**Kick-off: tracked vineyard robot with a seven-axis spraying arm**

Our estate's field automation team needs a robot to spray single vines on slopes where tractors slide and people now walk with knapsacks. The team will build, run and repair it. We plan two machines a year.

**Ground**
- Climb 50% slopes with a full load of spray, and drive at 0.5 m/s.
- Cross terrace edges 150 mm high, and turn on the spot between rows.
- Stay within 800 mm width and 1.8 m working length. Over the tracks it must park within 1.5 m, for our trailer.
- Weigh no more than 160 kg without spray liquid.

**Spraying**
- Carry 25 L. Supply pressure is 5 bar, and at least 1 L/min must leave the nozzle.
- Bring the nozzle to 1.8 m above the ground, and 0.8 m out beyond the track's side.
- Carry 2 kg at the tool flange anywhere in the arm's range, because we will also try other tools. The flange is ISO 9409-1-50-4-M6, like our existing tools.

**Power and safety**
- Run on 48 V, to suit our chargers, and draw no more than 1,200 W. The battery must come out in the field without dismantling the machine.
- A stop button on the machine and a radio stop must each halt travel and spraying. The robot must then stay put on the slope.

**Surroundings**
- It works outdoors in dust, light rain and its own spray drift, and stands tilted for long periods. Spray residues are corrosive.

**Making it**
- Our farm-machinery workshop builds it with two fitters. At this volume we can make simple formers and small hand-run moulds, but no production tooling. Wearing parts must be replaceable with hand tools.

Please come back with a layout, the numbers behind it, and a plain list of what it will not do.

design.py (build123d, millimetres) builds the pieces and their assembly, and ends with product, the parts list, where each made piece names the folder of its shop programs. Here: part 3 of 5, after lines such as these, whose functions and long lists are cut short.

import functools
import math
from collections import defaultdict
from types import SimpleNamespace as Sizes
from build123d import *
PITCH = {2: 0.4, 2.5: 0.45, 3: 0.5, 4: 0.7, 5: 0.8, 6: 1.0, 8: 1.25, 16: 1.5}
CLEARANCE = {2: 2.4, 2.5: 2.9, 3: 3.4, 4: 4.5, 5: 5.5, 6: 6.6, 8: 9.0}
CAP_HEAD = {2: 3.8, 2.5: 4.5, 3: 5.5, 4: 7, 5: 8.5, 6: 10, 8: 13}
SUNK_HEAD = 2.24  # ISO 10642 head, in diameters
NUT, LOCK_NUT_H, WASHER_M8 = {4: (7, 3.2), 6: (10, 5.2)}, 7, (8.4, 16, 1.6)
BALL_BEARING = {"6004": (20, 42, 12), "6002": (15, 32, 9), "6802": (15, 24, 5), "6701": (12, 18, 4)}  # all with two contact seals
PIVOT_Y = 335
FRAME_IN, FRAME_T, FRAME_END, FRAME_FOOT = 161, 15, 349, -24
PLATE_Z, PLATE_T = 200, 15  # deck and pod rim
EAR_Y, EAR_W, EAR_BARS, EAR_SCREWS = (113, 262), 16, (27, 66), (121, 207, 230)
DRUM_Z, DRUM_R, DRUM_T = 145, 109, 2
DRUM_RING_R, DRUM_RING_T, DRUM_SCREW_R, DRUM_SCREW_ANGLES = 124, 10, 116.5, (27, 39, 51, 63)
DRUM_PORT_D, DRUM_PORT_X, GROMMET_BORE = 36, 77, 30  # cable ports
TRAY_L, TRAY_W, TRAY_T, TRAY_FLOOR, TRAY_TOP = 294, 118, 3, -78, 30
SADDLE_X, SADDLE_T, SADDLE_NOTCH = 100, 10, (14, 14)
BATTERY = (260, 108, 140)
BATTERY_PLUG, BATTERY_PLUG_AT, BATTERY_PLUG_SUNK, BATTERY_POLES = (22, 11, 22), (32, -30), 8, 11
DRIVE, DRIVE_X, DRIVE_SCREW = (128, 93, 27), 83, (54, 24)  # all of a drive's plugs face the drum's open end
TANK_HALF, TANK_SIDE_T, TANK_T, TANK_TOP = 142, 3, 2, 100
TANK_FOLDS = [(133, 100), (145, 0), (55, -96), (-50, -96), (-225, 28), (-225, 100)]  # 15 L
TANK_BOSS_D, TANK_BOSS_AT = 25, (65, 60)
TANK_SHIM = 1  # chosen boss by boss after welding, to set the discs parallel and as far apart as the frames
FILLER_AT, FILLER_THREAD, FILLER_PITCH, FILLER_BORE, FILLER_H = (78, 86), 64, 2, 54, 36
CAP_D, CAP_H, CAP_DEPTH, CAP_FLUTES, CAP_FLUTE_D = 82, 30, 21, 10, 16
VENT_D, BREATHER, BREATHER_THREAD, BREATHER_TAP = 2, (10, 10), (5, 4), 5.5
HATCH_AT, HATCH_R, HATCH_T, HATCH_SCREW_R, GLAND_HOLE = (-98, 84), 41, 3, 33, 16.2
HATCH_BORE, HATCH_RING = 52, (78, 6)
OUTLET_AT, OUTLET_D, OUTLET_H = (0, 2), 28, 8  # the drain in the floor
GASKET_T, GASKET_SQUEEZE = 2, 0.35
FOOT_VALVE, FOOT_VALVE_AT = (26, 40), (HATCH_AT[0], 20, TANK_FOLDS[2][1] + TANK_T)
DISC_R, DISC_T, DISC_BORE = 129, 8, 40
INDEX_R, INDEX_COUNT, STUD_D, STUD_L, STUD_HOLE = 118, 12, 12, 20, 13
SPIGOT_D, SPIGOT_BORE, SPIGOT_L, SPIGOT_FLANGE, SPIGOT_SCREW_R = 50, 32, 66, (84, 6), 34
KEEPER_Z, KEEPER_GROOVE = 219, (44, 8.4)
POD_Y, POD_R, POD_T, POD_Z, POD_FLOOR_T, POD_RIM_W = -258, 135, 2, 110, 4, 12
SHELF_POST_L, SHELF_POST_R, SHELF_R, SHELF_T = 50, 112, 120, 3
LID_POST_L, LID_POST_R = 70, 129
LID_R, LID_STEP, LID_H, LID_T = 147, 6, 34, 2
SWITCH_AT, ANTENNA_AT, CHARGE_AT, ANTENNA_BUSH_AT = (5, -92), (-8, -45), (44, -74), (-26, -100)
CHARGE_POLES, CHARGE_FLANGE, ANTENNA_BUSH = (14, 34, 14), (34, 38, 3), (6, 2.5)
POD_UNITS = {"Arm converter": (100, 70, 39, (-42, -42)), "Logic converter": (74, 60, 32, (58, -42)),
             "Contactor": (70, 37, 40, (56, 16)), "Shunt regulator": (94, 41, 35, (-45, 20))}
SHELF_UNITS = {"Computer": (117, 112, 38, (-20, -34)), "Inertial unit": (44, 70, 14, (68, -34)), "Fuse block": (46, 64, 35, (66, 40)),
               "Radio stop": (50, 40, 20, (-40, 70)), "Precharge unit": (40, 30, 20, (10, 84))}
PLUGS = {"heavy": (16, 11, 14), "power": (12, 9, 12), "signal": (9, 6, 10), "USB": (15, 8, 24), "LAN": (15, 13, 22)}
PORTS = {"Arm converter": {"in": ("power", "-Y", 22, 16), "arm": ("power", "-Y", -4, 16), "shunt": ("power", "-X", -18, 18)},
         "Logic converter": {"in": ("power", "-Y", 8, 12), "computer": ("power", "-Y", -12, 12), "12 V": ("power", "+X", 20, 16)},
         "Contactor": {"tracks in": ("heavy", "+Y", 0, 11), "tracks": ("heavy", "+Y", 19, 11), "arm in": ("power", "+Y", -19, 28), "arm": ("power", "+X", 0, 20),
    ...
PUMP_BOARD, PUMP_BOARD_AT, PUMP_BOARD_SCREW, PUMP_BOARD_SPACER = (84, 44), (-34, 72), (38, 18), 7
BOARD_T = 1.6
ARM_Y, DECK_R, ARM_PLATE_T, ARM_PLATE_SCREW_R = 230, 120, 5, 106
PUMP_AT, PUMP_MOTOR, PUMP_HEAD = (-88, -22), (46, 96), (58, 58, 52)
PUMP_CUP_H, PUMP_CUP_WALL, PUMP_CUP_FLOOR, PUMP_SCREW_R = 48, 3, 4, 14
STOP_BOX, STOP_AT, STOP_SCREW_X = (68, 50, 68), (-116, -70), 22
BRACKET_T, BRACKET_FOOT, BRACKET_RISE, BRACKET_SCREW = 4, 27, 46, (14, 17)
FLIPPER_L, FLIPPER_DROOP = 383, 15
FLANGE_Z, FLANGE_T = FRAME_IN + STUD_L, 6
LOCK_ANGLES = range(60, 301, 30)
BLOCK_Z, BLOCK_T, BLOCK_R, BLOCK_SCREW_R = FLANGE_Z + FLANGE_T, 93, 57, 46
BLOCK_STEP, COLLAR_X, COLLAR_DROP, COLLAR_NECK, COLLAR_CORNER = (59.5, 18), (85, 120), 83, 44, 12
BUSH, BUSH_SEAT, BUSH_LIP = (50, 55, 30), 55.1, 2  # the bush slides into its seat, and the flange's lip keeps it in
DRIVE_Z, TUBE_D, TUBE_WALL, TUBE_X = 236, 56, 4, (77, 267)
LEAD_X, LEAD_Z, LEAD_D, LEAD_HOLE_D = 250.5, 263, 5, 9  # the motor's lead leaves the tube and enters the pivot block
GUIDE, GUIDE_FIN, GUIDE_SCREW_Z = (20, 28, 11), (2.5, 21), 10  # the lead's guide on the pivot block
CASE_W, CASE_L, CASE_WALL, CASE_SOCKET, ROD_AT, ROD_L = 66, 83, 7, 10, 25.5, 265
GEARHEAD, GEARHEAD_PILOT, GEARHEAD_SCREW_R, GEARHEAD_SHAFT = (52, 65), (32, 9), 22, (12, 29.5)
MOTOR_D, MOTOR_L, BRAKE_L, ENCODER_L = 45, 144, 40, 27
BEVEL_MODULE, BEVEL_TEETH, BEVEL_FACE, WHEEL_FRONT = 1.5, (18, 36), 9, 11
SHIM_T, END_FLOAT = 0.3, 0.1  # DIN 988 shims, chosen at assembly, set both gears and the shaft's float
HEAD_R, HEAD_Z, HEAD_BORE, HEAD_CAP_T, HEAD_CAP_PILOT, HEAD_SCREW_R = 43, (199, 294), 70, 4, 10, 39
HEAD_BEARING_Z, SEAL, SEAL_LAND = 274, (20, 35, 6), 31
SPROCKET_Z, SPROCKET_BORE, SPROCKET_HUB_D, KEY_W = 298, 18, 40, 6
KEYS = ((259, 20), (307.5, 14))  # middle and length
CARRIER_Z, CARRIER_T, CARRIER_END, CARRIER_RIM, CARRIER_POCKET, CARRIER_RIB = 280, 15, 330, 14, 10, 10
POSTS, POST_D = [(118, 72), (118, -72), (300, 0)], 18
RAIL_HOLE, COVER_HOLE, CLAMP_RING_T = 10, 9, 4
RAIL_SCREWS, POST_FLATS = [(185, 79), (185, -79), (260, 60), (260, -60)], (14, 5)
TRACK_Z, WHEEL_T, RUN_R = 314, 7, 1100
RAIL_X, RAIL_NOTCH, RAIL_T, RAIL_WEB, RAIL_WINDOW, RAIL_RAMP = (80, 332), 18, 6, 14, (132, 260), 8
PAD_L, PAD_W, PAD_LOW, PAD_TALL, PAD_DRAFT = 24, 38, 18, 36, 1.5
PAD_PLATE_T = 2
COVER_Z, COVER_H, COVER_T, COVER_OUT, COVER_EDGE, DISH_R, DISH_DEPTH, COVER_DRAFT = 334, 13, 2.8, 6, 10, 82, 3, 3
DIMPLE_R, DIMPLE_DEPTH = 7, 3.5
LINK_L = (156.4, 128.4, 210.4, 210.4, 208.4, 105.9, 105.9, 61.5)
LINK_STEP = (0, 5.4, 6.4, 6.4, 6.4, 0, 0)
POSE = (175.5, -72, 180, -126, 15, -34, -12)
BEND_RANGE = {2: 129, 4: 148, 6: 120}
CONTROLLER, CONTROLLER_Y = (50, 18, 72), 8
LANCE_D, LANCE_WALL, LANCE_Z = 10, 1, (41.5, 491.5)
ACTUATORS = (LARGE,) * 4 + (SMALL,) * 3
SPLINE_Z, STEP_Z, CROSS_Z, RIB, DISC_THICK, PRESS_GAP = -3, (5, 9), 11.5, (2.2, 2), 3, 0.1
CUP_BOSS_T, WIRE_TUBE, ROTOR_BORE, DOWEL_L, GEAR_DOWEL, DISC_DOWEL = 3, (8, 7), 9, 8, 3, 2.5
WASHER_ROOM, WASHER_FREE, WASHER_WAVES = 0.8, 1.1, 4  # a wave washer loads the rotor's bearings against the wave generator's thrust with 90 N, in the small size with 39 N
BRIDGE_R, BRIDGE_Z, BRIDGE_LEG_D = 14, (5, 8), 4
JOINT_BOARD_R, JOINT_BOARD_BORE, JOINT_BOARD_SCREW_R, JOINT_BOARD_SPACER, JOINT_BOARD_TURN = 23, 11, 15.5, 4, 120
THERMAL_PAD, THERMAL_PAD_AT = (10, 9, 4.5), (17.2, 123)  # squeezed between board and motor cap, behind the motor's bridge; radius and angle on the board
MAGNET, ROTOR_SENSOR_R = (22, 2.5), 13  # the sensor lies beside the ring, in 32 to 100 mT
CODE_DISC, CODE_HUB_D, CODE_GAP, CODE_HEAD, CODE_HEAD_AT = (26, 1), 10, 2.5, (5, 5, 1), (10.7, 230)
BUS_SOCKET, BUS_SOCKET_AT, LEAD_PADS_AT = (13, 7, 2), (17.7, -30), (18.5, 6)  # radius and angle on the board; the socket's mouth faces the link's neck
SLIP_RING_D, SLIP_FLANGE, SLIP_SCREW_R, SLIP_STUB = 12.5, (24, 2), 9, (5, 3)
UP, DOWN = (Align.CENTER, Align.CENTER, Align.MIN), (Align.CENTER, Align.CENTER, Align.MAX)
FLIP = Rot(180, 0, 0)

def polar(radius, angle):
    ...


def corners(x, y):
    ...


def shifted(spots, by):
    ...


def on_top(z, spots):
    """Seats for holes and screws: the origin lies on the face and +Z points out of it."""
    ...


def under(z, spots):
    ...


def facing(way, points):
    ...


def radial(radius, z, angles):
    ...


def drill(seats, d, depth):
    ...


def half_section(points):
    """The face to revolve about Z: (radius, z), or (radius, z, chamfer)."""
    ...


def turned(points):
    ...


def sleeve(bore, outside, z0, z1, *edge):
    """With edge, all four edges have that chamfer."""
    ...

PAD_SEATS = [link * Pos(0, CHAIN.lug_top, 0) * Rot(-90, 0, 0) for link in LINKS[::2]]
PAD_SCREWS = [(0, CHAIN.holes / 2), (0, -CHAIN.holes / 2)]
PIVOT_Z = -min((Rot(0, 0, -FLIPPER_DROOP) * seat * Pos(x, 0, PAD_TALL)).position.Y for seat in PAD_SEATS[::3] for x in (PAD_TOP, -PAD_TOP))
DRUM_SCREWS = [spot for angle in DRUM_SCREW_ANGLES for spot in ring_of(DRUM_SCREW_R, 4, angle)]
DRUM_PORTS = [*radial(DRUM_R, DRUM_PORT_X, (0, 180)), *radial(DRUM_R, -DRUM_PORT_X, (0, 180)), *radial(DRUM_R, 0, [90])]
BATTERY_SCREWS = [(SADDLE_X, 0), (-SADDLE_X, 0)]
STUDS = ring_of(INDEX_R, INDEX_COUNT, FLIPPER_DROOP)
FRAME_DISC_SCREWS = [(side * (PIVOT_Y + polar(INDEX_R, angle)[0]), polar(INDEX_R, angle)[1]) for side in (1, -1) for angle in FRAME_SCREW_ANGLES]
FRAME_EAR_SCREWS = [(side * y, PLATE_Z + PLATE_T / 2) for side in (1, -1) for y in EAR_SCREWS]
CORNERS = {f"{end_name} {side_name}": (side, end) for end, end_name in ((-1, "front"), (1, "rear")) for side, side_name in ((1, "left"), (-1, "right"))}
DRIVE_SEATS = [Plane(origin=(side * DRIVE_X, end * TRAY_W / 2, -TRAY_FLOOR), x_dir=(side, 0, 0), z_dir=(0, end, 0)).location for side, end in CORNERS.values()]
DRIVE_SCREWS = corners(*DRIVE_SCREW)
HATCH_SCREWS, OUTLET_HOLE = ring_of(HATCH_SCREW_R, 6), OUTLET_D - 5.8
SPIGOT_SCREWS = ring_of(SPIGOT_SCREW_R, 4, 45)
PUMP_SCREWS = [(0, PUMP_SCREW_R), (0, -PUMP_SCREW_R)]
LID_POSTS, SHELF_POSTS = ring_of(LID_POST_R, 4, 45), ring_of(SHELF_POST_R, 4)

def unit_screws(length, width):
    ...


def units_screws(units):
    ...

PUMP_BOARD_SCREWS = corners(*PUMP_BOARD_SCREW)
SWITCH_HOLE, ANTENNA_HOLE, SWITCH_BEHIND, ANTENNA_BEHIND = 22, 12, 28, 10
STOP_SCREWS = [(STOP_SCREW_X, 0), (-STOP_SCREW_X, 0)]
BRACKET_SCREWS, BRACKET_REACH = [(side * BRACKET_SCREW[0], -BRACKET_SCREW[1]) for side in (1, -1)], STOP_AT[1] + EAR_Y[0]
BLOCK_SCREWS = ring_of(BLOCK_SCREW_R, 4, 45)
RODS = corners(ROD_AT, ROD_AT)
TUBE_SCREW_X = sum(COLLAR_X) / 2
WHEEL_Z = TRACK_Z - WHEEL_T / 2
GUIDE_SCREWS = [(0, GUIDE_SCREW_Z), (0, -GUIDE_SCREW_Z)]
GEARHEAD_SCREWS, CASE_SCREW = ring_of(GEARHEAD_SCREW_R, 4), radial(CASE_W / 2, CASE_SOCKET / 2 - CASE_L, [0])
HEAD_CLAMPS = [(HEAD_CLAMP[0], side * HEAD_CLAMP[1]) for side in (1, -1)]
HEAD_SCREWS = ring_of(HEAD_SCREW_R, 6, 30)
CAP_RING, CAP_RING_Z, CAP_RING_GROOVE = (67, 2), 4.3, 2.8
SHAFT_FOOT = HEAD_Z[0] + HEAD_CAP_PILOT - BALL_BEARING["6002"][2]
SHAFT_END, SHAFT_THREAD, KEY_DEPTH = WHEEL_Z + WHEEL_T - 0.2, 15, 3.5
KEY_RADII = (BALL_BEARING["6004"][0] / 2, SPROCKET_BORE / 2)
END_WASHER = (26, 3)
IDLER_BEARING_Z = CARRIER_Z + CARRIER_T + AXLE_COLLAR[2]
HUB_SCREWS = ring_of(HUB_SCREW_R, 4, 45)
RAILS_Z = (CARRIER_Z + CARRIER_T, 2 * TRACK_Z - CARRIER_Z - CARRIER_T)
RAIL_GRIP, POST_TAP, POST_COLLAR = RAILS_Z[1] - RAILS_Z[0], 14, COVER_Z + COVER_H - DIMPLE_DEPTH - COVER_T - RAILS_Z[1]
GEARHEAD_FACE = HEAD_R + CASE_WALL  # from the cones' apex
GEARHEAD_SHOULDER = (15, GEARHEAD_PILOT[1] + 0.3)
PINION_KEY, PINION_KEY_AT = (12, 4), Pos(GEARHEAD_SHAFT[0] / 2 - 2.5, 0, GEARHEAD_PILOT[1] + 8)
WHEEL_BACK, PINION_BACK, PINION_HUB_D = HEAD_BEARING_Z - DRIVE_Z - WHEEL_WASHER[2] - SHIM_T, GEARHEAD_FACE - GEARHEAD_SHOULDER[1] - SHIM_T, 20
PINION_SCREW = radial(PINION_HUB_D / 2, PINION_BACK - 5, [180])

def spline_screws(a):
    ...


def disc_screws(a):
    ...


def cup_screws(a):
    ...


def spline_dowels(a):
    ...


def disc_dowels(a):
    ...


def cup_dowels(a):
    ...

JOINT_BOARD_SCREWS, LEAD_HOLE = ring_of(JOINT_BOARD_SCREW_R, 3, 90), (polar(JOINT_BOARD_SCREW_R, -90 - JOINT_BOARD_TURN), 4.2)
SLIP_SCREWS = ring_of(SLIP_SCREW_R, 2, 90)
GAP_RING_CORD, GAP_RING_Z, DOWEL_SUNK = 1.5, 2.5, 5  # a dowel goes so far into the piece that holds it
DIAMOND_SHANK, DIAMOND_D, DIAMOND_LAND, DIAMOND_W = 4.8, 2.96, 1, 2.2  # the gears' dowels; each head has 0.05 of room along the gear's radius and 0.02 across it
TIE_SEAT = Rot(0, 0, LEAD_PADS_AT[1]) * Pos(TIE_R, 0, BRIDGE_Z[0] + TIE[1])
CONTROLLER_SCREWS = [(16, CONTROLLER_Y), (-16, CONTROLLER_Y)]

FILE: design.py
# ---------------------------------------------------------------- bought parts
def make_screw(kind, m, length):
    """The origin is the face that bears on the work; the shank points to -Z."""
    head, top = {"Cap": ([(CAP_HEAD[m] / 2, 0), (CAP_HEAD[m] / 2, m, m / 10)], m),
                 "Button": ([(0.95 * m, 0), (0.95 * m, 0.08 * m), (0.8 * m, 0.28 * m), (0.4 * m, 0.55 * m)], 0.55 * m),
                 "Countersunk": ([(SUNK_HEAD * m / 2, 0)], 0), "Set": ([(m / 2, 0)], 0)}[kind]
    neck = {"Countersunk": [(m / 2, -(SUNK_HEAD - 1) * m / 2)], "Set": []}.get(kind, [(m / 2, 0)])
    with BuildPart() as screw:
        revolve(half_section([(0, -length), (m / 2, -length, m / 10), *neck, *head, (0, top)]), Axis.Z)
        with BuildSketch(Plane.XY.offset(top)):
            RegularPolygon(m * (0.4 if kind == "Cap" else 0.28), 6, major_radius=False)
        extrude(amount=-m * 0.4, mode=Mode.SUBTRACT)
    return screw.part


def make_nut(m, height):
    with BuildPart() as nut:
        with BuildSketch():
            RegularPolygon(NUT[m][0] / 2, 6, major_radius=False)
            Circle(m / 2, mode=Mode.SUBTRACT)
        extrude(amount=height)
    return nut.part


def make_dowel(d):
    return turned([(0, 0), (d / 2, 0, d / 10), (d / 2, DOWEL_L, d / 10), (0, DOWEL_L)])


def make_diamond_dowel():
    """Its head bears on two lands at +Y and -Y, and is relieved along X."""
    shank, head, lead = GEAR_DOWEL / 2, DIAMOND_D / 2, GEAR_DOWEL / 10
    land_y = math.sqrt(head**2 - (DIAMOND_LAND / 2) ** 2)
    tip = land_y * DIAMOND_W / (DIAMOND_W - DIAMOND_LAND)
    with BuildPart() as dowel:
        revolve(half_section([(0, 0), (shank, 0, lead), (shank, DIAMOND_SHANK), (head, DIAMOND_SHANK), (head, DOWEL_L, lead), (0, DOWEL_L)]), Axis.Z)
        with BuildSketch(Plane.XY.offset(DIAMOND_SHANK)):
            Circle(GEAR_DOWEL)
            Polygon((DIAMOND_W / 2, 0), (0, tip), (-DIAMOND_W / 2, 0), (0, -tip), align=None, mode=Mode.SUBTRACT)
        extrude(amount=DOWEL_L, mode=Mode.SUBTRACT)
    return dowel.part


def make_drain_plug():
    """DIN 908, with its sealing washer."""
    with BuildPart() as plug:
        revolve(half_section([(0, -9), (8, -9, 1), (8, 0), (10.5, 0), (10.5, 4.5, 0.5), (0, 4.5)]), Axis.Z)
        with BuildSketch(Plane.XY.offset(4.5)):
            RegularPolygon(4, 6, major_radius=False)
        extrude(amount=-7.5, mode=Mode.SUBTRACT)
    return plug.part


def make_breather_valve():
    """Keeps the liquid in when a slope floods the filler neck; z = 0 is the face of its sealing washer."""
    (flats, height), (m, length) = BREATHER, BREATHER_THREAD
    with BuildPart() as valve:
        add(turned([(0, -length), (m / 2, -length, m / 10), (m / 2, 0), (0, 0)]))
        with BuildSketch():
            RegularPolygon(flats / 2, 6, major_radius=False)
        extrude(amount=height)
        drill(on_top(height, [(0, 0)]), VENT_D, height + length)
    return valve.part


def make_rod(d, length):
    return turned([(0, -length), (d / 2, -length), (d / 2, 0), (0, 0)])


def make_bearing_ring(name, outer):
    bore, outside, width = BALL_BEARING[name]
    parting = bore + 0.32 * (outside - bore)
    return sleeve(parting + 0.5, outside, 0, width) if outer else sleeve(bore, parting, 0, width)


def make_o_ring(bore, cord):
    with BuildPart() as ring:
        Torus((bore + cord) / 2, cord / 2)
    return ring.part


def make_lip_seal(bore, outside, width):
    """Its open side, at z = 0, faces the grease."""
    r, rim, wall = bore / 2, outside / 2 + 0.05, (outside - bore) / 8
    return turned([(r + wall / 2, wall / 2), (r + wall, wall / 2), (r + 1.5 * wall, width - wall), (rim - wall, width - wall), (rim - wall, 0), (rim, 0, wall / 3), (rim, width, wall / 3),
                   (r + wall / 2, width), (r - 0.05, wall)])


def make_wave_washer(bore, outside, thick):
    """Drawn a little into both faces that it presses on; z = 0 is its middle."""
    swing = (WASHER_ROOM - thick) / 2 + 0.15
    edges = [Edge.make_spline([Vector(*polar(d / 2, angle), swing * math.cos(math.radians(WASHER_WAVES * angle))) for angle in range(0, 360, 15)], periodic=True) for d in (bore, outside)]
    with BuildPart() as washer:
        add(Solid.extrude(Pos(0, 0, -thick / 2) * Face.make_surface_from_curves(*edges), (0, 0, thick)))
    return washer.part


def make_clip(bore, outside, thick):
    with BuildPart() as clip:
        add(sleeve(bore, outside, 0, thick))
        Box(outside, outside / 8, thick, align=(Align.MIN, Align.CENTER, Align.MIN), mode=Mode.SUBTRACT)
    return clip.part


def make_key(length, width=KEY_W):
    with BuildPart() as key:
        with BuildSketch(Plane.YZ):
            SlotOverall(length, width, rotation=90)
        extrude(amount=width)
    return key.part


POST_STUD, POST_THREAD = 8, 12


def make_hex_post(length, stud):
    with BuildPart() as post:
        with BuildSketch():
            RegularPolygon(4, 6, major_radius=False)
        extrude(amount=length)
        if stud:
            Cylinder(2.5, POST_STUD, align=DOWN)
        drill(on_top(length, [(0, 0)]) + under(0, [(0, 0)] * (not stud)), 5, POST_THREAD)
    return post.part


def make_gland():
    with BuildPart() as gland:
        revolve(half_section([(4, -8), (8, -8), (8, 0), (7.6, 0), (7.6, 5.5), (10.6, 5.5), (10.6, 19), (7.6, 25), (4, 25)]), Axis.Z)
        with BuildSketch():
            RegularPolygon(9.5, 6, major_radius=False)
            Circle(4, mode=Mode.SUBTRACT)
        extrude(amount=3.5)
    return gland.part


def make_grommet():
    """As it sits in the drum's curved wall."""
    wall = lambda inner, outer: Pos(0, 0, -DRUM_R) * Rot(0, 90, 0) * sleeve(2 * inner, 2 * outer, -DRUM_PORT_D, DRUM_PORT_D)
    lips, groove = wall(DRUM_R - DRUM_T - 2, DRUM_R + 2), wall(DRUM_R - DRUM_T, DRUM_R) & sleeve(DRUM_PORT_D, 2 * DRUM_PORT_D, -10, 10)
    with BuildPart() as grommet:
        add(sleeve(GROMMET_BORE, DRUM_PORT_D + 6, -10, 10))
        add(lips, mode=Mode.INTERSECT)
        add(groove, mode=Mode.SUBTRACT)
    return grommet.part


def make_cable_bush(hole, lead):
    r, bore = hole / 2 + 0.2, lead / 2
    return turned([(bore, -TUBE_WALL), (r, -TUBE_WALL, 0.5), (r, 0), (r + 1.5, 0), (r + 1.5, 2, 0.5), (bore, 2)])


UNIT_SIZES = {**{name: unit[:3] for name, unit in (POD_UNITS | SHELF_UNITS).items()}, "Track drive": DRIVE, "Arm controller": CONTROLLER}


def port_seat(unit, port):
    """On the unit's face, with +Z out of it. A track drive's plugs stand side by side, each free to be gripped by its ends."""
    (length, width, height), (_, face, u, v) = UNIT_SIZES[unit], PORTS[unit][port]
    if face == "+Z":
        return Pos(u, v, height)
    return Rot(0, 0, {"-Y": 0, "+X": 90, "+Y": 180, "-X": 270}[face]) * Pos(u, -(width if "Y" in face else length) / 2, v) * Rot(90, 0, 90 * (unit == "Track drive"))


def add_plugs(unit):
    """Each socket's shroud, and its plug with a rib for a key."""
    for port, (plug, *_) in PORTS[unit].items():
        width, height, length = PLUGS[plug]
        with Locations(port_seat(unit, port)):
            Box(width + 2, height + 2, 6)
            Box(width, height, length, align=UP)
            Box(width / 3, height / 2 + 1, length - 2, align=(Align.CENTER, Align.MIN, Align.MIN))


def make_unit(name, ribs):
    """A boxed unit that stands on z = 0, with two tapped holes below and, on converters, cooling ribs."""
    length, width, height = UNIT_SIZES[name]
    with BuildPart() as unit:
        with BuildSketch():
            RectangleRounded(length, width, 4)
        extrude(amount=height)
        if ribs:
            with Locations((0, 0, height)):
                with GridLocations(0, width / ribs, 1, ribs - 1):
                    Box(length, width / ribs / 2, 7, align=DOWN, mode=Mode.SUBTRACT)
        add_plugs(name)
        drill(under(0, unit_screws(length, width)), 4, 9)
    return unit.part


BATTERY_SOCKET = Plane(origin=(BATTERY[0] / 2, BATTERY_PLUG_AT[0], BATTERY_PLUG_AT[1] - TRAY_FLOOR - TRAY_T), x_dir=(0, 1, 0), z_dir=(1, 0, 0)).location


def battery_plug_nose():
    """One end is bevelled, as a key."""
    with BuildSketch() as nose:
        Rectangle(BATTERY_PLUG[0] - 3, BATTERY_PLUG[1] - 3)
        chamfer(nose.vertices().group_by(Axis.X)[0], 2)
    return nose.sketch


def make_battery_plug():
    with BuildPart() as plug:
        with BuildSketch():
            RectangleRounded(*BATTERY_PLUG[:2], 2)
        extrude(amount=BATTERY_PLUG[2])
        extrude(battery_plug_nose(), -BATTERY_PLUG_SUNK)
    return plug.part


def make_battery():
    with BuildPart() as battery:
        Box(*BATTERY, align=UP)
        fillet(battery.edges().filter_by(Axis.X), 6)
        extrude(BATTERY_SOCKET * battery_plug_nose(), -BATTERY_PLUG_SUNK - 0.5, mode=Mode.SUBTRACT)
        drill(under(0, BATTERY_SCREWS), 5, 10)
    return battery.part


def make_track_drive():
    with BuildPart() as drive:
        Box(*DRIVE, align=UP)
        add_plugs("Track drive")
        drill(on_top(DRIVE[2], DRIVE_SCREWS), CLEARANCE[3], DRIVE[2])
    return drive.part


def make_controller():
    with BuildPart() as controller:
        Box(*CONTROLLER, align=UP)
        add_plugs("Arm controller")
        drill(under(0, shifted(CONTROLLER_SCREWS, (0, -CONTROLLER_Y))), 4, 9)
    return controller.part


def make_stop_box():
    with BuildPart() as box:
        Box(*STOP_BOX, align=UP)
        fillet(box.edges().filter_by(Axis.Y), 7)
        drill(under(0, STOP_SCREWS), 4, 8)
    return box.part


def make_mushroom():
    return turned([(0, 0), (14, 0), (14, 16), (20, 16, 1), (20, 27), (17, 32), (9, 35), (0, 36)])


def make_panel_part(thread_d, behind, flange, top):
    """A switch, socket or antenna whose threaded neck goes through a panel; z = 0 is the panel's face."""
    return turned([(0, -behind), (thread_d / 2, -behind), (thread_d / 2, 0), (flange / 2, 0), (flange / 2, top, min(top / 4, 2)), (0, top)])


def make_main_switch():
    with BuildPart() as switch:
        add(make_panel_part(SWITCH_HOLE, SWITCH_BEHIND, 36, 10))
        with Locations((0, 0, 10)):
            Box(12, 40, 16, align=UP)
    return switch.part

def make_charging_socket():
    """Each pole lies under a hood."""
    with BuildPart() as socket:
        Cylinder(SWITCH_HOLE / 2, ANTENNA_BEHIND, align=DOWN)
        with BuildSketch():
            RectangleRounded(*CHARGE_FLANGE[:2], 4)
        extrude(amount=CHARGE_FLANGE[2])
        with BuildSketch():
            with GridLocations(CHARGE_POLES[0] + 1, 0, 2, 1):
                RectangleRounded(*CHARGE_POLES[:2], 3)
        extrude(amount=CHARGE_POLES[2], taper=5)
    return socket.part


def make_antenna():
    with BuildPart() as antenna:
        with BuildSketch():
            RectangleRounded(42, 42, 5)
        extrude(amount=13, taper=8)
        Cylinder(ANTENNA_HOLE / 2, ANTENNA_BEHIND, align=DOWN)
    return antenna.part


def make_panel_nut(d):
    with BuildPart() as nut:
        with BuildSketch():
            RegularPolygon(d / 2 + (1.5 if d < 16 else 2.5), 6, major_radius=False)
            Circle(d / 2, mode=Mode.SUBTRACT)
        extrude(amount=3)
    return nut.part


PUMP_PORT_Z = PUMP_MOTOR[1] + PUMP_HEAD[2] / 2
PUMP_PORT_Y, SUCTION_HOSE, SPRAY_HOSE = PUMP_HEAD[1] / 2 + 14, 8, 6
TEE_Y, TEE_HALF, PORT_DEPTH, REDUCER_L = 14, 22, 12, 12


def make_pump():
    with BuildPart() as pump:
        Cylinder(PUMP_MOTOR[0] / 2, PUMP_MOTOR[1], align=UP)
        with BuildSketch(Plane.XY.offset(PUMP_MOTOR[1])):
            RectangleRounded(*PUMP_HEAD[:2], 12)
        extrude(amount=PUMP_HEAD[2])
        chamfer(pump.edges().group_by(Axis.Z)[-1], 8)
        with Locations((0, 0, PUMP_PORT_Z)):
            Cylinder(7, 2 * PUMP_PORT_Y, rotation=(90, 0, 0))
        for side in (1, -1):
            drill(facing((0, side, 0), [(0, side * PUMP_PORT_Y, PUMP_PORT_Z)]), SUCTION_HOSE - 0.12, PORT_DEPTH)
        drill(under(0, PUMP_SCREWS), 4, 9)
    return pump.part


def make_hose_tee():
    """The stem points to -Y, into the pump's inlet."""
    with BuildPart() as tee:
        with Locations((0, TEE_Y, 0)):
            Cylinder(7.5, 2 * TEE_HALF, rotation=(0, 90, 0))
            Cylinder(SUCTION_HOSE / 2, TEE_Y + PORT_DEPTH, rotation=(90, 0, 0), align=UP)
            Cylinder(SUCTION_HOSE / 2, 2 * TEE_HALF, rotation=(0, 90, 0), mode=Mode.SUBTRACT)
            Cylinder(2.5, TEE_Y + PORT_DEPTH, rotation=(90, 0, 0), align=UP, mode=Mode.SUBTRACT)
    return tee.part


def make_foot_valve():
    """Keeps the pump primed, stops one tank from siphoning into the other on a slope, and shuts when its tank is empty."""
    r, top = FOOT_VALVE[0] / 2, FOOT_VALVE[1]
    with BuildPart() as valve:
        revolve(half_section([(0, 0), (r, 0, 1), (r, top - PORT_DEPTH, 3), (7.5, top - PORT_DEPTH), (7.5, top, 1), (0, top)]), Axis.Z)
        drill(on_top(top, [(0, 0)]), SUCTION_HOSE, top - 3)
        drill(radial(r, 6, range(0, 360, 90)), 5, r - 2)
    return valve.part


def make_reducer():
    """z = 0 lies on the pump's outlet."""
    stem, hose = SUCTION_HOSE / 2, SPRAY_HOSE / 2
    return turned([(hose - 0.5, -PORT_DEPTH), (stem, -PORT_DEPTH, 0.5), (stem, 0), (6, 0), (6, REDUCER_L, 0.8), (hose, REDUCER_L), (hose, 0), (hose - 0.5, 0)])


NOZZLE_KNEE, NOZZLE_SOCKET = Pos(0, 0, 22) * Rot(0, 40, 0), 15
LANCE_GRIP = LANCE_D - 0.12  # the collets of the push-in fittings


def make_nozzle():
    """z = 0 is the lance's end."""
    with BuildPart() as nozzle:
        revolve(half_section([(0, -NOZZLE_SOCKET), (7.5, -NOZZLE_SOCKET, 1), (7.5, 2), (8.5, 4), (8.5, 22), (0, 22)]), Axis.Z)
        add(NOZZLE_KNEE * turned([(0, -7), (4, -7), (9, -2), (9, 6), (11, 6), (11, 24, 3), (0, 24)]))
        drill(under(-NOZZLE_SOCKET, [(0, 0)]), LANCE_GRIP, NOZZLE_SOCKET)
        drill(under(0, [(0, 0)]), 4, 23)
        drill([NOZZLE_KNEE * Pos(0, 0, 24)], 1.5, 25)
    return nozzle.part


G14 = (13.16, 1.337)  # G1/4
# From the lance backward: length, diameter
FITTINGS = {"Lance coupling": (38, 21), "Adaptor": (16, 18), "Check valve": (26, 27), "Line filter": (28, 15.5), "Hose fitting": (18, 17)}
FITTING_THREAD = 8


def make_fitting(name):
    """z = 0 is the front face; all but the first screw into the one before."""
    (length, d), first, last = FITTINGS[name], name == "Lance coupling", name == "Hose fitting"
    front = [(LANCE_GRIP / 2, LANCE_Z[0] - LINK_L[7]), (LANCE_GRIP / 2, 0), (d / 2 - 3, 0), (d / 2, -14)] if first else [(2.5, FITTING_THREAD), (G14[0] / 2, FITTING_THREAD), (G14[0] / 2, 0), (d / 2, 0, 0.8)]
    back = [(SPRAY_HOSE / 2, -length), (SPRAY_HOSE / 2, PORT_DEPTH - length), (2.5, PORT_DEPTH - length)] if last else [(G14[0] / 2, -length), (G14[0] / 2, FITTING_THREAD + 2 - length), (2.5, FITTING_THREAD + 2 - length)]
    return turned([*front, (d / 2, -length, 0.8), *back] + [(2.5, front[0][1])] * first)


def make_block(length, width, height):
    with BuildPart() as block:
        Box(length, width, height, align=UP)
    return block.part


# ---------------------------------------------------------------- where every copy goes, and in which order
places, bodies, joins = defaultdict(list), defaultdict(list), []
joints, couples, drives, freed = [], [], [], {}
UNSCREWED = 11 * 360  # a lock screw is out of its stud
X, Y, Z = Vector(1, 0, 0), Vector(0, 1, 0), Vector(0, 0, 1)


def point(frame, *at):
    return [round(v, 2) for v in (frame * Pos(*at)).position]


def direction(frame, way):
    return [round(v, 6) for v in (frame * Pos(Vector(way))).position - frame.position]


class Group:
    """What is built in one go. Places and directions are given in its frame."""

    def __init__(self, name, frame, body="frame"):
        self.name, self.frame, self.body, self.steps = name, frame, body, []

    def copy(self, piece, place, body=None):
        places[piece].append(self.frame * place)
        bodies[body or self.body].append(name := f"{piece}-{len(places[piece])}")
        return name

    def step(self, names, way, travel, **words):
        self.steps.append({"put": names, **({"from": direction(self.frame, way), "travel": travel} if way else {}), **words})
        return names

    def put(self, piece, place=Location(), way=None, travel=0, body=None, **words):
        return self.step([self.copy(piece, place, body)], way, travel, **words)[0]

    def put_all(self, piece, seats, travel, body=None):
        """Each comes along its seat's axis; parallel ones share a step."""
        names, ways = [], defaultdict(list)
        for seat in seats:
            names.append(self.copy(piece, seat, body))
            ways[tuple(direction(seat, Z))].append(names[-1])
        for way, some in ways.items():
            self.step(some, way, travel)
        return names

    # Screws, studs and tie rods in metal go in with threadlocker, which also holds the loose keeper screws. It is not listed as a join
    def screws(self, kind, m, length, seats, body=None, travel=0):
        return self.put_all(f"{kind} screw M{m}x{length}", seats, travel or length + 1, body)

    def bearing(self, size, place, way, travel, inner_body, outer_body):
        return self.step([self.copy(f"Bearing {size} inner", place, inner_body), self.copy(f"Bearing {size} outer", place, outer_body)], way, travel)

    def take(self, group, way=None, travel=0, **words):
        self.steps.append({"group": group.name, "steps": group.steps})
        self.step(["@" + group.name], way, travel, **words)


def join(how, first, *others):
    joins.extend([first, other, how] for other in others)


def hinge(name, on, moves, frame, way=Z, **words):
    joints.append({"name": name, "type": "hinge", "on": on, "moves": moves, "at": point(frame, 0, 0, 0), "axis": direction(frame, way), **words})


BODY = Pos(0, 0, PIVOT_Z) * Rot(0, 0, -90)
DRUM = BODY * Pos(0, 0, DRUM_Z)
POD = BODY * Pos(0, POD_Y, POD_Z)
SHELF = POD * Pos(0, 0, POD_FLOOR_T + SHELF_POST_L + SHELF_T)
LID = BODY * Pos(0, POD_Y, PLATE_Z + PLATE_T + LID_POST_L)
ARM = BODY * Pos(0, ARM_Y, PLATE_Z + PLATE_T + ARM_PLATE_T)
PUMP = ARM * Pos(*PUMP_AT, PUMP_CUP_FLOOR)
TEE, REDUCER = Pos(0, PUMP_PORT_Y, PUMP_PORT_Z), Pos(0, -PUMP_PORT_Y, PUMP_PORT_Z) * Rot(90, 0, 0)
STOP = BODY * Pos(STOP_AT[0], -EAR_Y[0], PLATE_Z + PLATE_T)
TANKS = {end: BODY * Pos(0, end * PIVOT_Y, 0) * Rot(0, 0, 90 - 90 * end) for end in (-1, 1)}
FLIPPERS = {name: BODY * Plane(origin=(0, end * PIVOT_Y, 0), x_dir=Y, z_dir=X * side).location * Rot(0, 0, -side * FLIPPER_DROOP) for name, (side, end) in CORNERS.items()}
LINK = [ARM]
for k, angle in enumerate(POSE):
    LINK.append(LINK[-1] * Pos(0, -LINK_STEP[k], LINK_L[k]) * (Rot(0, angle, 0) if k % 2 else Rot(0, 0, angle)))
LINK_NAMES = ["frame", "shoulder", "inner arm", "outer arm", "forearm", "inner wrist", "outer wrist", "hand"]
AXIS_NAMES = ["base", "shoulder bend", "arm roll", "elbow", "forearm roll", "wrist bend", "tool roll"]


def sideways(side):
    """The frame of a side piece: +Z outward, +Y up."""
    return Plane(origin=(0, 0, 0), x_dir=Y * side, z_dir=X * side).location


def build_drum():
    weld = Group("drum", DRUM)
    shell = weld.put("Drum shell", sideways(1))
    for side in (1, -1):
        join("weld", shell, weld.put("Drum ring", sideways(side) * Pos(0, 0, FRAME_IN - DRUM_RING_T), X * side, 20),
             weld.put("Saddle", sideways(side) * Pos(0, 0, SADDLE_X - SADDLE_T / 2), X * side, 70))
    for port in DRUM_PORTS:
        weld.put("Grommet", sideways(1) * port, in_place="opened")
    return weld


def build_tray():
    tray = Group("tray", DRUM * Pos(0, 0, TRAY_FLOOR))
    tray.put("Battery tray")
    for seat in DRIVE_SEATS:
        tray.put("Track drive", seat, direction(seat, Z), 20)
    tray.screws("Cap", 3, 30, [seat * screw for seat in DRIVE_SEATS for screw in on_top(DRIVE[2], DRIVE_SCREWS)])
    return tray


def build_tank(end):
    weld = Group(f"tank {'front' if end < 0 else 'rear'}", TANKS[end])
    trough = weld.put("Tank trough")
    top = weld.put("Tank top", Pos(0, 0, TANK_TOP - TANK_T), Z, 20)
    ring = weld.put("Hatch ring", Pos(*HATCH_AT, TANK_TOP - TANK_T - HATCH_RING[1]), -X, 90)
    join("weld", top, trough, weld.put("Filler neck", Pos(*FILLER_AT, TANK_TOP), Z, 20), ring)
    outlet = under(TANK_FOLDS[2][1], [OUTLET_AT])[0]
    join("weld", trough, weld.put("Outlet socket", outlet, -Z, 20))
    for side in (1, -1):
        wall = weld.put("Tank side", sideways(1) * Pos(0, 0, TANK_HALF - TANK_SIDE_T if side > 0 else -TANK_HALF), X * side, 20)
        join("weld", wall, trough, top, *weld.put_all("Tank boss", [sideways(side) * seat for seat in on_top(TANK_HALF, corners(*TANK_BOSS_AT))], 20))
    for side in (1, -1):
        disc = sideways(side) * Pos(0, 0, FRAME_IN)
        weld.put_all("Tank shim", [disc * seat for seat in on_top(-DISC_T - TANK_SHIM, corners(*TANK_BOSS_AT))], 10)
        weld.put("Index disc", disc * Pos(0, 0, -DISC_T), X * side, 20)
        weld.screws("Cap", 8, 18, [disc * seat for seat in on_top(0, corners(*TANK_BOSS_AT))])
    weld.put("Drain plug", outlet * Pos(0, 0, OUTLET_H), -Z, 12)
    to_hatch = Vector(*HATCH_AT) - Vector(*FOOT_VALVE_AT[:2])
    join("rests", weld.put("Foot valve", Pos(*FOOT_VALVE_AT), path=[direction(weld.frame, leg) for leg in (TANK_TOP * Z, to_hatch, 1.5 * TANK_TOP * Z)]), trough)
    weld.put("Cap gasket", Pos(*FILLER_AT, TANK_TOP + FILLER_H), Z, 10)
    cap = Group(f"{weld.name} cap", weld.frame * Pos(*FILLER_AT, TANK_TOP + FILLER_H + GASKET_T - GASKET_SQUEEZE - CAP_DEPTH))
    cap.put("Filler cap")
    cap.put_all("Breather valve", under(CAP_DEPTH, [(0, 0)]), 30)
    weld.take(cap, Z, 25)
    weld.put("Hatch gasket", Pos(*HATCH_AT, TANK_TOP), Z, 10)
    seat = Pos(*HATCH_AT, TANK_TOP + GASKET_T - GASKET_SQUEEZE)
    hatch = Group(f"{weld.name} hatch", weld.frame * seat)
    hatch.put("Hatch")
    hatch.put("Hose gland", Pos(0, 0, HATCH_T), Z, 12)
    hatch.put("Gland nut", Pos(0, 0, -3), -Z, 10)
    weld.take(hatch, Z, 20)
    weld.screws("Button", 4, 12, [seat * screw for screw in on_top(HATCH_T, HATCH_SCREWS)])
    return weld


def build_pod():
    pod = Group("pod", POD)
    wall = pod.put("Pod wall")
    join("weld", wall, pod.put("Pod floor", Location(), -Z, 20), pod.put("Pod rim", Pos(0, 0, PLATE_Z - POD_Z) * Rot(0, 0, 180), Z, 20))
    for name, (_, _, _, at) in POD_UNITS.items():
        pod.put(name, Pos(*at, POD_FLOOR_T), Z, 110)
    pod.screws("Button", 4, 10, under(0, units_screws(POD_UNITS)))
    spots = shifted(PUMP_BOARD_SCREWS, PUMP_BOARD_AT)
    pod.put_all("Pump board spacer", on_top(POD_FLOOR_T, spots), 110)
    pod.put("Pump board", Pos(*PUMP_BOARD_AT, POD_FLOOR_T + PUMP_BOARD_SPACER), Z, 110)
    pod.screws("Cap", 3, 12, on_top(POD_FLOOR_T + PUMP_BOARD_SPACER + BOARD_T, spots), travel=110)
    pod.put_all("Shelf post", on_top(POD_FLOOR_T, SHELF_POSTS), 110)
    pod.screws("Button", 5, 10, under(0, SHELF_POSTS))
    shelf = Group("shelf", SHELF)
    shelf.put("Shelf", Pos(0, 0, -SHELF_T))
    for name, (_, _, _, at) in SHELF_UNITS.items():
        shelf.put(name, Pos(*at), Z, 40)
    shelf.screws("Button", 4, 10, under(-SHELF_T, units_screws(SHELF_UNITS)))
    pod.take(shelf, Z, 70)
    pod.screws("Button", 5, 10, on_top(POD_FLOOR_T + SHELF_POST_L + SHELF_T, SHELF_POSTS))
    return pod


def build_lid():
    lid = Group("lid", LID)
    join("press", lid.put("Pod lid"), lid.put("Antenna bush", Pos(*ANTENNA_BUSH_AT, LID_T), Z, 10))
    lid.screws("Button", 4, 10, on_top(LID_T, [(0, 0)]))
    lid.put("Nut M4", FLIP, -Z, 15)
    for piece, nut, at in (("Main switch", "Switch nut", SWITCH_AT), ("Charging socket", "Switch nut", CHARGE_AT), ("Antenna", "Panel nut", ANTENNA_AT)):
        lid.put(piece, Pos(*at, LID_T), Z, 30)
        lid.put(nut, Pos(*at, -3), -Z, 30)
    return lid


def build_stop():
    stop = Group("stop station", STOP)
    stop.put("Stop bracket")
    box = Pos(0, BRACKET_REACH, BRACKET_RISE)
    stop.step([stop.copy("Stop box", box), stop.copy("Stop button", box * Pos(0, -STOP_BOX[1] / 2, STOP_BOX[2] / 2) * Rot(90, 0, 0))], Z, 20)
    stop.screws("Button", 4, 10, [box * seat for seat in under(-BRACKET_T, STOP_SCREWS)])
    return stop


def build_body():
    robot = Group("robot", BODY)
    robot.take(build_drum())
    # Everything is screwed to one frame, and the other is laid on last
    for side in (1, -1):
        robot.put("Side frame", sideways(side) * Pos(0, 0, FRAME_IN), X * side, 30)
        face = lambda spots: [sideways(side) * seat for seat in on_top(FRAME_IN + FRAME_T, spots)]
        robot.screws("Countersunk", 5, 25, face(shifted(DRUM_SCREWS, (0, DRUM_Z))))
        if side > 0:
            for end in (-1, 1):
                robot.take(build_tank(end), Y * end, 260)
            robot.take(build_pod(), Z, 200)
            robot.put("Deck", Pos(0, ARM_Y, PLATE_Z), Z, 100)
        robot.screws("Countersunk", 6, 22, face(FRAME_DISC_SCREWS))
        robot.screws("Countersunk", 6, 25, face(FRAME_EAR_SCREWS))
    for side, end in CORNERS.values():
        pivot = Pos(0, end * PIVOT_Y, 0) * sideways(side) * Pos(0, 0, FRAME_IN)
        robot.put_all("Index stud", [pivot * seat for seat in on_top(0, STUDS)], 30)
        robot.put("Spigot", pivot, X * side, 25)
        robot.screws("Cap", 6, 12, [pivot * seat for seat in on_top(SPIGOT_FLANGE[1], SPIGOT_SCREWS)])
    robot.take(build_tray(), X, 350)
    battery = Pos(0, 0, DRUM_Z + TRAY_FLOOR + TRAY_T)
    robot.step([robot.copy("Battery", battery), robot.copy("Battery plug", battery * BATTERY_SOCKET)], X, 330)
    robot.screws("Cap", 5, 25, under(DRUM_Z + TRAY_FLOOR - SADDLE_NOTCH[1], BATTERY_SCREWS), travel=45)
    robot.put_all("Lid post", on_top(PLATE_Z + PLATE_T, shifted(LID_POSTS, (0, POD_Y))), 20)
    robot.take(build_lid(), Z, 60)
    robot.screws("Button", 5, 10, on_top(PLATE_Z + PLATE_T + LID_POST_L + LID_T, shifted(LID_POSTS, (0, POD_Y))))
    robot.take(build_stop(), path=[direction(BODY, leg) for leg in (18 * Z, 12 * Y, 80 * Z)])
    robot.screws("Button", 5, 10, on_top(PLATE_Z + PLATE_T + BRACKET_T, shifted(BRACKET_SCREWS, (STOP_AT[0], -EAR_Y[0]))))
    return robot


def build_drive_head(name, frame, hand):
    """Bevel housing, gearmotor and tube; the frame's origin is the apex of the bevel gears."""
    flipper, output, pinion = (f"{name} {part}" for part in ("flipper", "sprocket", "pinion"))
    along = Plane(origin=(0, 0, 0), x_dir=Z, z_dir=X).location  # +Z toward the tip
    at = lambda z: Pos(0, 0, z - DRIVE_Z)
    shaft = Group(f"{name} output shaft", frame, output)
    shaft.put("Output shaft")
    shaft.put("Wheel key", at(KEYS[0][0]) * Pos(KEY_RADII[0] - KEY_DEPTH, 0, 0), X, 10)
    wheel = shaft.put("Bevel wheel", Rot(0, 0, 0), Z, 80)
    shaft.put("Wheel shim", Pos(0, 0, WHEEL_BACK), Z, 50)
    shaft.put("Wheel washer", Pos(0, 0, WHEEL_BACK + SHIM_T), Z, 50)
    shaft.bearing("6004", at(HEAD_BEARING_Z), Z, 50, output, flipper)
    shaft.bearing("6002", at(SHAFT_FOOT), -Z, 15, output, flipper)
    head = Group(f"{name} drive head", frame, flipper)
    housing = head.put("Bevel housing")
    head.take(shaft, -Z, 130)
    cap = Group(f"{name} cap", frame * at(HEAD_Z[0]), flipper)
    cap.put("Bevel cap")
    cap.put("Cap O-ring", Pos(0, 0, CAP_RING_Z), in_place="opened")
    cap.put("Cap shim", Pos(0, 0, SHAFT_FOOT - HEAD_Z[0] - END_FLOAT - SHIM_T), Z, 15)
    head.take(cap, -Z, 20)
    head.screws("Countersunk", 3, 10, under(HEAD_Z[0] - HEAD_CAP_T - DRIVE_Z, HEAD_SCREWS))
    join("press", housing, head.put("Shaft seal", at(HEAD_Z[1] - SEAL[2]), Z, 35))
    motor = Group(f"{name} gearmotor", frame * along, flipper)
    face = Pos(0, 0, -GEARHEAD_FACE)
    motor.put("Gear case", Pos(0, 0, -HEAD_R))
    lengths = {"Track motor": GEARHEAD[1], "Track brake": GEARHEAD[1] + MOTOR_L, "Track encoder": GEARHEAD[1] + MOTOR_L + BRAKE_L}
    turn = Rot(0, 0, 180 / BEVEL_TEETH[0])
    unit = motor.step([motor.copy("Gearhead", face), motor.copy("Gearhead shaft", face * turn, pinion), *(motor.copy(piece, face * Pos(0, 0, -back)) for piece, back in lengths.items())], -Z, 110)
    motor.screws("Countersunk", 5, 16, on_top(-HEAD_R, GEARHEAD_SCREWS))
    motor.put("Pinion shim", face * Pos(0, 0, GEARHEAD_SHOULDER[1]), Z, 25, pinion)
    motor.put("Pinion key", face * turn * PINION_KEY_AT, direction(turn, X), 10, pinion)
    gear = motor.put("Bevel pinion", turn * FLIP, Z, 25, pinion)
    motor.screws("Set", 4, 4, [turn * FLIP * seat for seat in PINION_SCREW], pinion)
    tube = motor.put("Motor tube", Pos(0, 0, TUBE_X[0] - FLIPPER_L) * Rot(0, 0, -90 * hand), -Z, 240)
    motor.screws("Countersunk", 3, 8, [Pos(0, 0, -HEAD_R) * seat for seat in CASE_SCREW])
    head.take(motor, -X, 40)
    rods = [along * seat for seat in under(-HEAD_R + 10 - ROD_L, RODS)]
    head.put_all("Tie rod", rods, ROD_L)
    # On each rod a lock nut clamps the gear case, and a jammed pair bears on the pivot block and tensions the chain before the case is clamped to the carrier
    block_face = FLIPPER_L - COLLAR_X[1]
    for nut, back in (("Lock nut M6", HEAD_R + CASE_L), ("Nut M6", block_face - 2 * NUT[6][1]), ("Nut M6", block_face - NUT[6][1])):
        head.put_all(nut, [along * Pos(x, y, -back) * Rot(0, 0, math.degrees(math.atan2(y, x)) + 30) * FLIP for x, y in RODS], ROD_L + HEAD_R - back)
    hinge(output, flipper, output, frame)
    hinge(pinion, flipper, pinion, frame, X)
    couples.append({"follows": pinion, "drive": output, "ratio": BEVEL_TEETH[1] / BEVEL_TEETH[0], "between": [gear, wheel]})
    drives.append({"joint": output, "by": unit[:2], "rated": 13, "peak": 30, "speed": 900, "brake": True})
    return head, tube


def build_carrier(name, frame):
    flipper, idler = f"{name} flipper", f"{name} idler"
    carrier = Group(f"{name} carrier", frame, flipper)
    carrier.put("Carrier", Pos(0, 0, CARRIER_Z))
    carrier.put("Side rail", Pos(0, 0, RAILS_Z[0]), Z, 20)
    carrier.put("Chain rail", Pos(0, 0, TRACK_Z - RAIL_T / 2), Z, 12)
    carrier.put("Side rail", Pos(0, 0, RAILS_Z[1]) * FLIP, Z, 20)
    carrier.put_all("Rail spacer", on_top(RAILS_Z[1], RAIL_SCREWS), RAIL_GRIP + 2)
    carrier.screws("Countersunk", 6, 16, under(CARRIER_Z + CARRIER_POCKET, RAIL_SCREWS), travel=CARRIER_POCKET + 17)
    carrier.put_all("Cover post", on_top(RAILS_Z[1], POSTS), RAIL_GRIP + 2)
    carrier.screws("Cap", 6, 20, under(CARRIER_Z + 7, POSTS), travel=28)
    wheel = Group(f"{name} idler wheel", frame * Pos(0, 0, IDLER_BEARING_Z), idler)
    wheel.put("Idler hub")
    width = BALL_BEARING["6004"][2]
    for z in (0, width):
        wheel.bearing("6004", Pos(0, 0, z), Z, 35, flipper, idler)
    wheel.put("Hub clip", Pos(0, 0, 2 * width), in_place="opened")
    disc = wheel.put("Idler", Pos(0, 0, WHEEL_Z - IDLER_BEARING_Z), Z, 25)
    wheel.put("Idler clamp ring", Pos(0, 0, WHEEL_Z + WHEEL_T - IDLER_BEARING_Z), Z, 15)
    wheel.screws("Cap", 6, 20, on_top(WHEEL_Z + WHEEL_T + CLAMP_RING_T - IDLER_BEARING_Z, HUB_SCREWS))
    hinge(idler, flipper, idler, frame * Pos(0, 0, TRACK_Z))
    return carrier, wheel, disc


def build_flipper(robot, name):
    (side, end), frame = CORNERS[name], FLIPPERS[name]
    flipper, output, outward, hand = f"{name} flipper", f"{name} sprocket", X * side, side * end
    block = Group(f"{name} pivot", frame, flipper)
    block.put("Left pivot block" if hand > 0 else "Right pivot block", Pos(0, 0, BLOCK_Z))
    block.put("Pivot bush", Pos(0, 0, FLANGE_Z + BUSH_LIP), -Z, 35)
    flange = block.put("Flipper flange", Pos(0, 0, FLANGE_Z), -Z, 15)
    block.screws("Countersunk", 6, 16, under(FLANGE_Z, BLOCK_SCREWS))
    robot.take(block, outward, 60)
    rest = Group(name, frame, flipper)
    rest.steps = robot.steps
    rest.screws("Set", 8, 30, radial(KEEPER_GROOVE[0] / 2 + 0.5 + 30, KEEPER_Z, [180]), travel=40)
    locks = {f"{name} lock {k}": seat for k, seat in enumerate(on_top(BLOCK_Z, [polar(INDEX_R, angle) for angle in LOCK_ANGLES]), 1)}
    screws = rest.step([rest.copy("Cap screw M6x16", seat, lock) for lock, seat in locks.items()], Z, 17)
    for lock, seat in locks.items():
        hinge(lock, "frame", lock, frame * seat, type="screw", pitch=PITCH[6], range=[0, UNSCREWED], comes_out=True)
    freed[name] = dict.fromkeys(locks, UNSCREWED)
    ahead = name.replace("rear", "front")  # a rear flipper passes once the one ahead of it points forward
    hinge(flipper, "frame", flipper, frame * Pos(0, 0, KEEPER_Z), holds_by=[screws[0], flange],
          after=freed[name] | (freed[ahead] | {f"{ahead} flipper": side * (180 + FLIPPER_DROOP)} if end > 0 else {}))
    head, tube = build_drive_head(name, frame * Pos(FLIPPER_L, 0, DRIVE_Z), hand)
    rest.take(head, X, 90)
    rest.screws("Set", 8, 25, facing((0, hand, 0), [(TUBE_SCREW_X, hand * (TUBE_D / 2 + 25), DRIVE_Z)]), travel=35)
    crown = Plane(origin=(0, hand * BLOCK_R, LEAD_Z), x_dir=-X * hand, z_dir=Y * hand).location
    guide = rest.put("Lead guide", crown, Y * hand, 10)
    rest.screws("Cap", 3, 16, [crown * seat for seat in on_top(GUIDE[2], GUIDE_SCREWS)])
    for piece, at in zip((guide, tube), ((0, hand * (BLOCK_R + GUIDE[2]), LEAD_Z), (LEAD_X, hand * TUBE_D / 2, DRIVE_Z))):
        join("press", piece, *rest.put_all("Cable bush", facing((0, hand, 0), [at]), 10))
    carrier, wheel, idler = build_carrier(name, frame)
    rest.take(carrier, Z, 40)
    rest.screws("Cap", 6, 20, on_top(CARRIER_Z + CARRIER_T - 7, BLOCK_SCREWS))
    rest.put_all("Washer M8", on_top(CARRIER_Z + CARRIER_T, HEAD_CLAMPS), RAIL_GRIP + 2)
    rest.screws("Cap", 8, 30, on_top(CARRIER_Z + CARRIER_T + WASHER_M8[2], HEAD_CLAMPS), travel=RAIL_GRIP + 31)
    rest.put("Idler axle", Pos(0, 0, IDLER_BEARING_Z), Z, 10)
    rest.take(wheel, Z, 50)
    top = IDLER_BEARING_Z + 2 * BALL_BEARING["6004"][2]
    rest.put("Axle washer", Pos(0, 0, top), Z, 10)
    rest.screws("Cap", 8, 45, on_top(top + END_WASHER[1], [(0, 0)]))
    tip = Pos(FLIPPER_L, 0, 0)
    rest.put("Sprocket key", tip * Pos(KEY_RADII[1] - KEY_DEPTH, 0, KEYS[1][0]), X, 10, output)
    sprocket = rest.put("Sprocket", tip * Pos(0, 0, SPROCKET_Z), Z, 25, output)
    rest.put("End washer", tip * Pos(0, 0, WHEEL_Z + WHEEL_T), Z, 10, output)
    rest.screws("Cap", 6, 16, [tip * Pos(0, 0, WHEEL_Z + WHEEL_T + END_WASHER[1])], output)
    track = Group(f"{name} track", frame * Pos(0, 0, TRACK_Z), flipper)
    track.steps = robot.steps
    chain = track.put("Chain", in_place="wound")
    for k, seat in enumerate(PAD_SEATS):
        block = Group(f"{name} block {k + 1}", track.frame * seat, flipper)
        plate = block.put("Block plate")
        join("overmould", block.put("Low block" if k % 3 else "Tall block", Pos(0, 0, PAD_PLATE_T), Z, 5), plate)
        track.take(block, direction(seat, Z), 10)
        track.screws("Cap", 4, 6, [seat * screw for screw in on_top(PAD_PLATE_T, PAD_SCREWS)], travel=PAD_TALL + 5)
    couples.append({"follows": f"{name} idler", "drive": output, "between": [idler, sprocket], "belt": chain})
    rest.put("Flipper cover", Pos(0, 0, COVER_Z), Z, 20)
    rest.screws("Button", 6, 12, on_top(COVER_Z + COVER_H - DIMPLE_DEPTH, POSTS))


def actuator_frame(joint):
    """The frames of a joint's housing and output, with +Z from the one to the other, and the links that carry them."""
    after = LINK[joint]
    before = LINK[joint - 1] * Pos(0, -LINK_STEP[joint - 1], LINK_L[joint - 1])
    turn = FLIP if joint == 7 else Rot(90, 0, 0) if joint % 2 == 0 else Location()
    before *= Rot(0, 0, 90 * (joint == 1))  # the base joint's screws pass the pump
    pairs = [(before * turn, LINK_NAMES[joint - 1]), (after * turn, LINK_NAMES[joint])]
    return pairs[::-1] if joint == 7 else pairs


def board_seat(a):
    """A joint board's outer face, in its actuator's frame."""
    return Pos(0, 0, a.board - BOARD_T) * FLIP * Rot(0, 0, JOINT_BOARD_TURN)


BUS_SEAT = Pos(*polar(*BUS_SOCKET_AT)) * Rot(0, 0, BUS_SOCKET_AT[1] + 90)


def diamond_seats(face, spots):
    """A pilot centres each gear, so both its dowels are relieved toward the axis: they only clock it and back up the bolts' friction."""
    return [Pos(x, y, face + DOWEL_SUNK) * Rot(0, 0, math.degrees(math.atan2(y, x))) * FLIP for x, y in spots]

def build_actuator(joint):
    a, axis = ACTUATORS[joint - 1], AXIS_NAMES[joint - 1]
    (frame, fixed), (out_frame, moving) = actuator_frame(joint)
    rotor, name, out = f"{axis} rotor", lambda piece: f"{a.name} {piece}", frame.inverse() * out_frame
    shaft = Group(f"{axis} shaft", frame, rotor)
    spindle = shaft.put(name("rotor shaft"))
    magnets = shaft.put(name("rotor"), Location(), Z, 30)
    join("glue", spindle, magnets)
    for face, way in ((a.front_bearing, Z), (a.rear_bearing, -Z)):
        join("press", spindle, shaft.bearing(a.bearing, Pos(0, 0, face - a.ball[2]), way, 20, rotor, fixed)[0])
    motor = Group(f"{axis} motor", frame, fixed)
    case = motor.put(name("motor case"))
    stator = motor.put(name("stator"), Location(), -Z, 30)
    motor.take(shaft, -Z, 40)
    wave = motor.put(name("wave generator"), Location(), Z, 15, rotor)
    join("glue", case, stator)
    join("glue", spindle, wave)
    # The gear's grease is shut in by this seal, the sealed front bearing, the gap O-ring and the cover on the torque disc
    join("press", wave, motor.put(name("gear seal"), Pos(0, 0, SPLINE_Z + a.seal[2]) * FLIP, Z, 8, rotor))
    ring = Group(f"{axis} output", out_frame, moving)
    join("press", ring.put(name("output ring")), *ring.put_all(f"Dowel {DISC_DOWEL}", on_top(a.ring_top - DOWEL_SUNK, disc_dowels(a)), DOWEL_L))
    ring.step([ring.copy(name("cross bearing outer"), Pos(0, 0, CROSS_Z)), ring.copy(name("cross bearing inner"), Pos(0, 0, CROSS_Z), fixed)], Z, 20)
    drive = Group(f"{axis} cup", out_frame, moving)
    disc = drive.put(name("torque disc"))
    join("press", disc, *drive.put_all(f"Dowel {GEAR_DOWEL}", diamond_seats(a.cup_top, cup_dowels(a)), 10))
    join("glue", disc, drive.put("Torque gauge", Rot(0, 0, 30) * Pos(a.spoke_hole[1], 0, a.top), Z, 5), drive.put(name("grease cover"), Pos(0, 0, a.top), Z, 5))
    cup = drive.put(name("flexspline"), Location(), -Z, 10)
    drive.screws("Cap", *a.cup_screw, under(a.cup_top - CUP_BOSS_T, cup_screws(a)), travel=40)
    unit = Group(f"{axis} actuator", frame, fixed)
    join("press", unit.put(name("joint housing")), *unit.put_all(f"Dowel {GEAR_DOWEL}", diamond_seats(SPLINE_Z, spline_dowels(a)), 20))
    unit.put(name("gap O-ring"), Pos(0, 0, GAP_RING_Z), in_place="opened")
    unit.take(ring, Z, 30)
    unit.put(name("nose nut"), Pos(0, 0, a.cross_top), Z, 12)
    unit.take(drive, Z, 45)
    unit.screws("Cap", 2.5, 8, [out * seat for seat in on_top(a.top, disc_screws(a))], moving)
    unit.put(name("circular spline"), Location(), -Z, 20)
    unit.take(motor, -Z, 20)
    unit.put(name("wave washer"), Pos(0, 0, a.washer_seat + WASHER_ROOM / 2), -Z, 10)
    cap = unit.put(name("motor cap"), Location(), -Z, 15)
    unit.screws("Cap", 3, a.long_screw, under(a.cap_back, spline_screws(a)))
    tube = unit.put(name("wire tube"), out, Z, 90, moving)
    join("glue", tube, disc)
    join("glue", spindle, unit.put(name("rotor magnet"), Pos(0, 0, a.cap_back - 0.3 - MAGNET[1]), -Z, 15, rotor))
    unit.put_all("Joint board spacer", under(a.cap_back, JOINT_BOARD_SCREWS), 10)
    join("glue", cap, unit.put("Thermal pad", board_seat(a) * Rot(0, 0, THERMAL_PAD_AT[1]) * Pos(THERMAL_PAD_AT[0], 0, -BOARD_T - JOINT_BOARD_SPACER), -Z, 10))
    board = Group(f"{axis} board", frame * board_seat(a), fixed)
    join("solder", board.put("Joint board", Pos(0, 0, -BOARD_T)), board.put("Output encoder head", Rot(0, 0, CODE_HEAD_AT[1]) * Pos(CODE_HEAD_AT[0], 0, 0), Z, 5), board.put("Bus socket", BUS_SEAT, Z, 5))
    unit.take(board, -Z, 15)
    join("press", tube, unit.put("Output code disc", Pos(0, 0, a.tube_end), -Z, 10, moving))
    if joint in BEND_RANGE:
        unit.screws("Cap", 2, 8, under(a.board - BOARD_T, JOINT_BOARD_SCREWS))
    else:
        # The slip ring's case turns with the output. Its rotor stands with the board, by the standing tube, which is bedded in the bridge with an elastic adhesive
        bridge = unit.put("Lead bridge", board_seat(a), -Z, 10)
        unit.screws("Cap", 2, 16, under(a.board - BOARD_T - BRIDGE_Z[1], JOINT_BOARD_SCREWS))
        slip, seat = Group(f"{axis} slip ring", frame, fixed), out * Pos(0, 0, a.top)
        _, core = slip.step([slip.copy(name("slip ring brushes"), seat, moving), slip.copy(name("slip ring rotor"), seat)], None, 0)
        join("glue", slip.put(name("standing tube"), Location(), -Z, 10), core, bridge)
        unit.take(slip, Z, 90)
        unit.screws("Cap", 2, 6, [seat * screw for screw in on_top(SLIP_FLANGE[1], SLIP_SCREWS)], moving, 35)
        join("tie", unit.put("Lead tie", board_seat(a) * TIE_SEAT, in_place="tied"), bridge)
    limit = {"range": [-BEND_RANGE[joint] - POSE[joint - 1], BEND_RANGE[joint] - POSE[joint - 1]]} if joint in BEND_RANGE else {}
    hinge(axis, LINK_NAMES[joint - 1], LINK_NAMES[joint], LINK[joint], Y if joint % 2 == 0 else Z, **limit)
    hinge(rotor, fixed, rotor, frame, -Z if joint % 2 == 0 else Z)
    couples.append({"follows": rotor, "drive": axis, "ratio": -100, "between": [wave, cup], "unit": True})
    drives.append({"joint": axis, "by": [stator, magnets], "rated": a.torque[0], "peak": a.torque[1], "speed": a.speed})
    return unit


def link_ends(joint):
    """The frames of the link ends before and after a joint, with +Z into each link, and those links."""
    (before, before_link), (after, after_link) = actuator_frame(joint)[::-1 if joint == 7 else 1]
    return [(before, before_link), (after * FLIP, after_link)] if joint == 7 else [(before * FLIP, before_link), (after, after_link)]


def shell_frame(joint):
    """Of the shell after a joint."""
    return LINK[joint] * (Pos(0, -LINK_STEP[joint], LINK_L[joint]) * FLIP if joint % 2 == 0 else Location())


LINK_SHELLS = ["Shoulder shell", "Inner arm shell", "Outer arm shell", "Forearm shell", "Wrist shell", "Wrist shell", "Interface"]
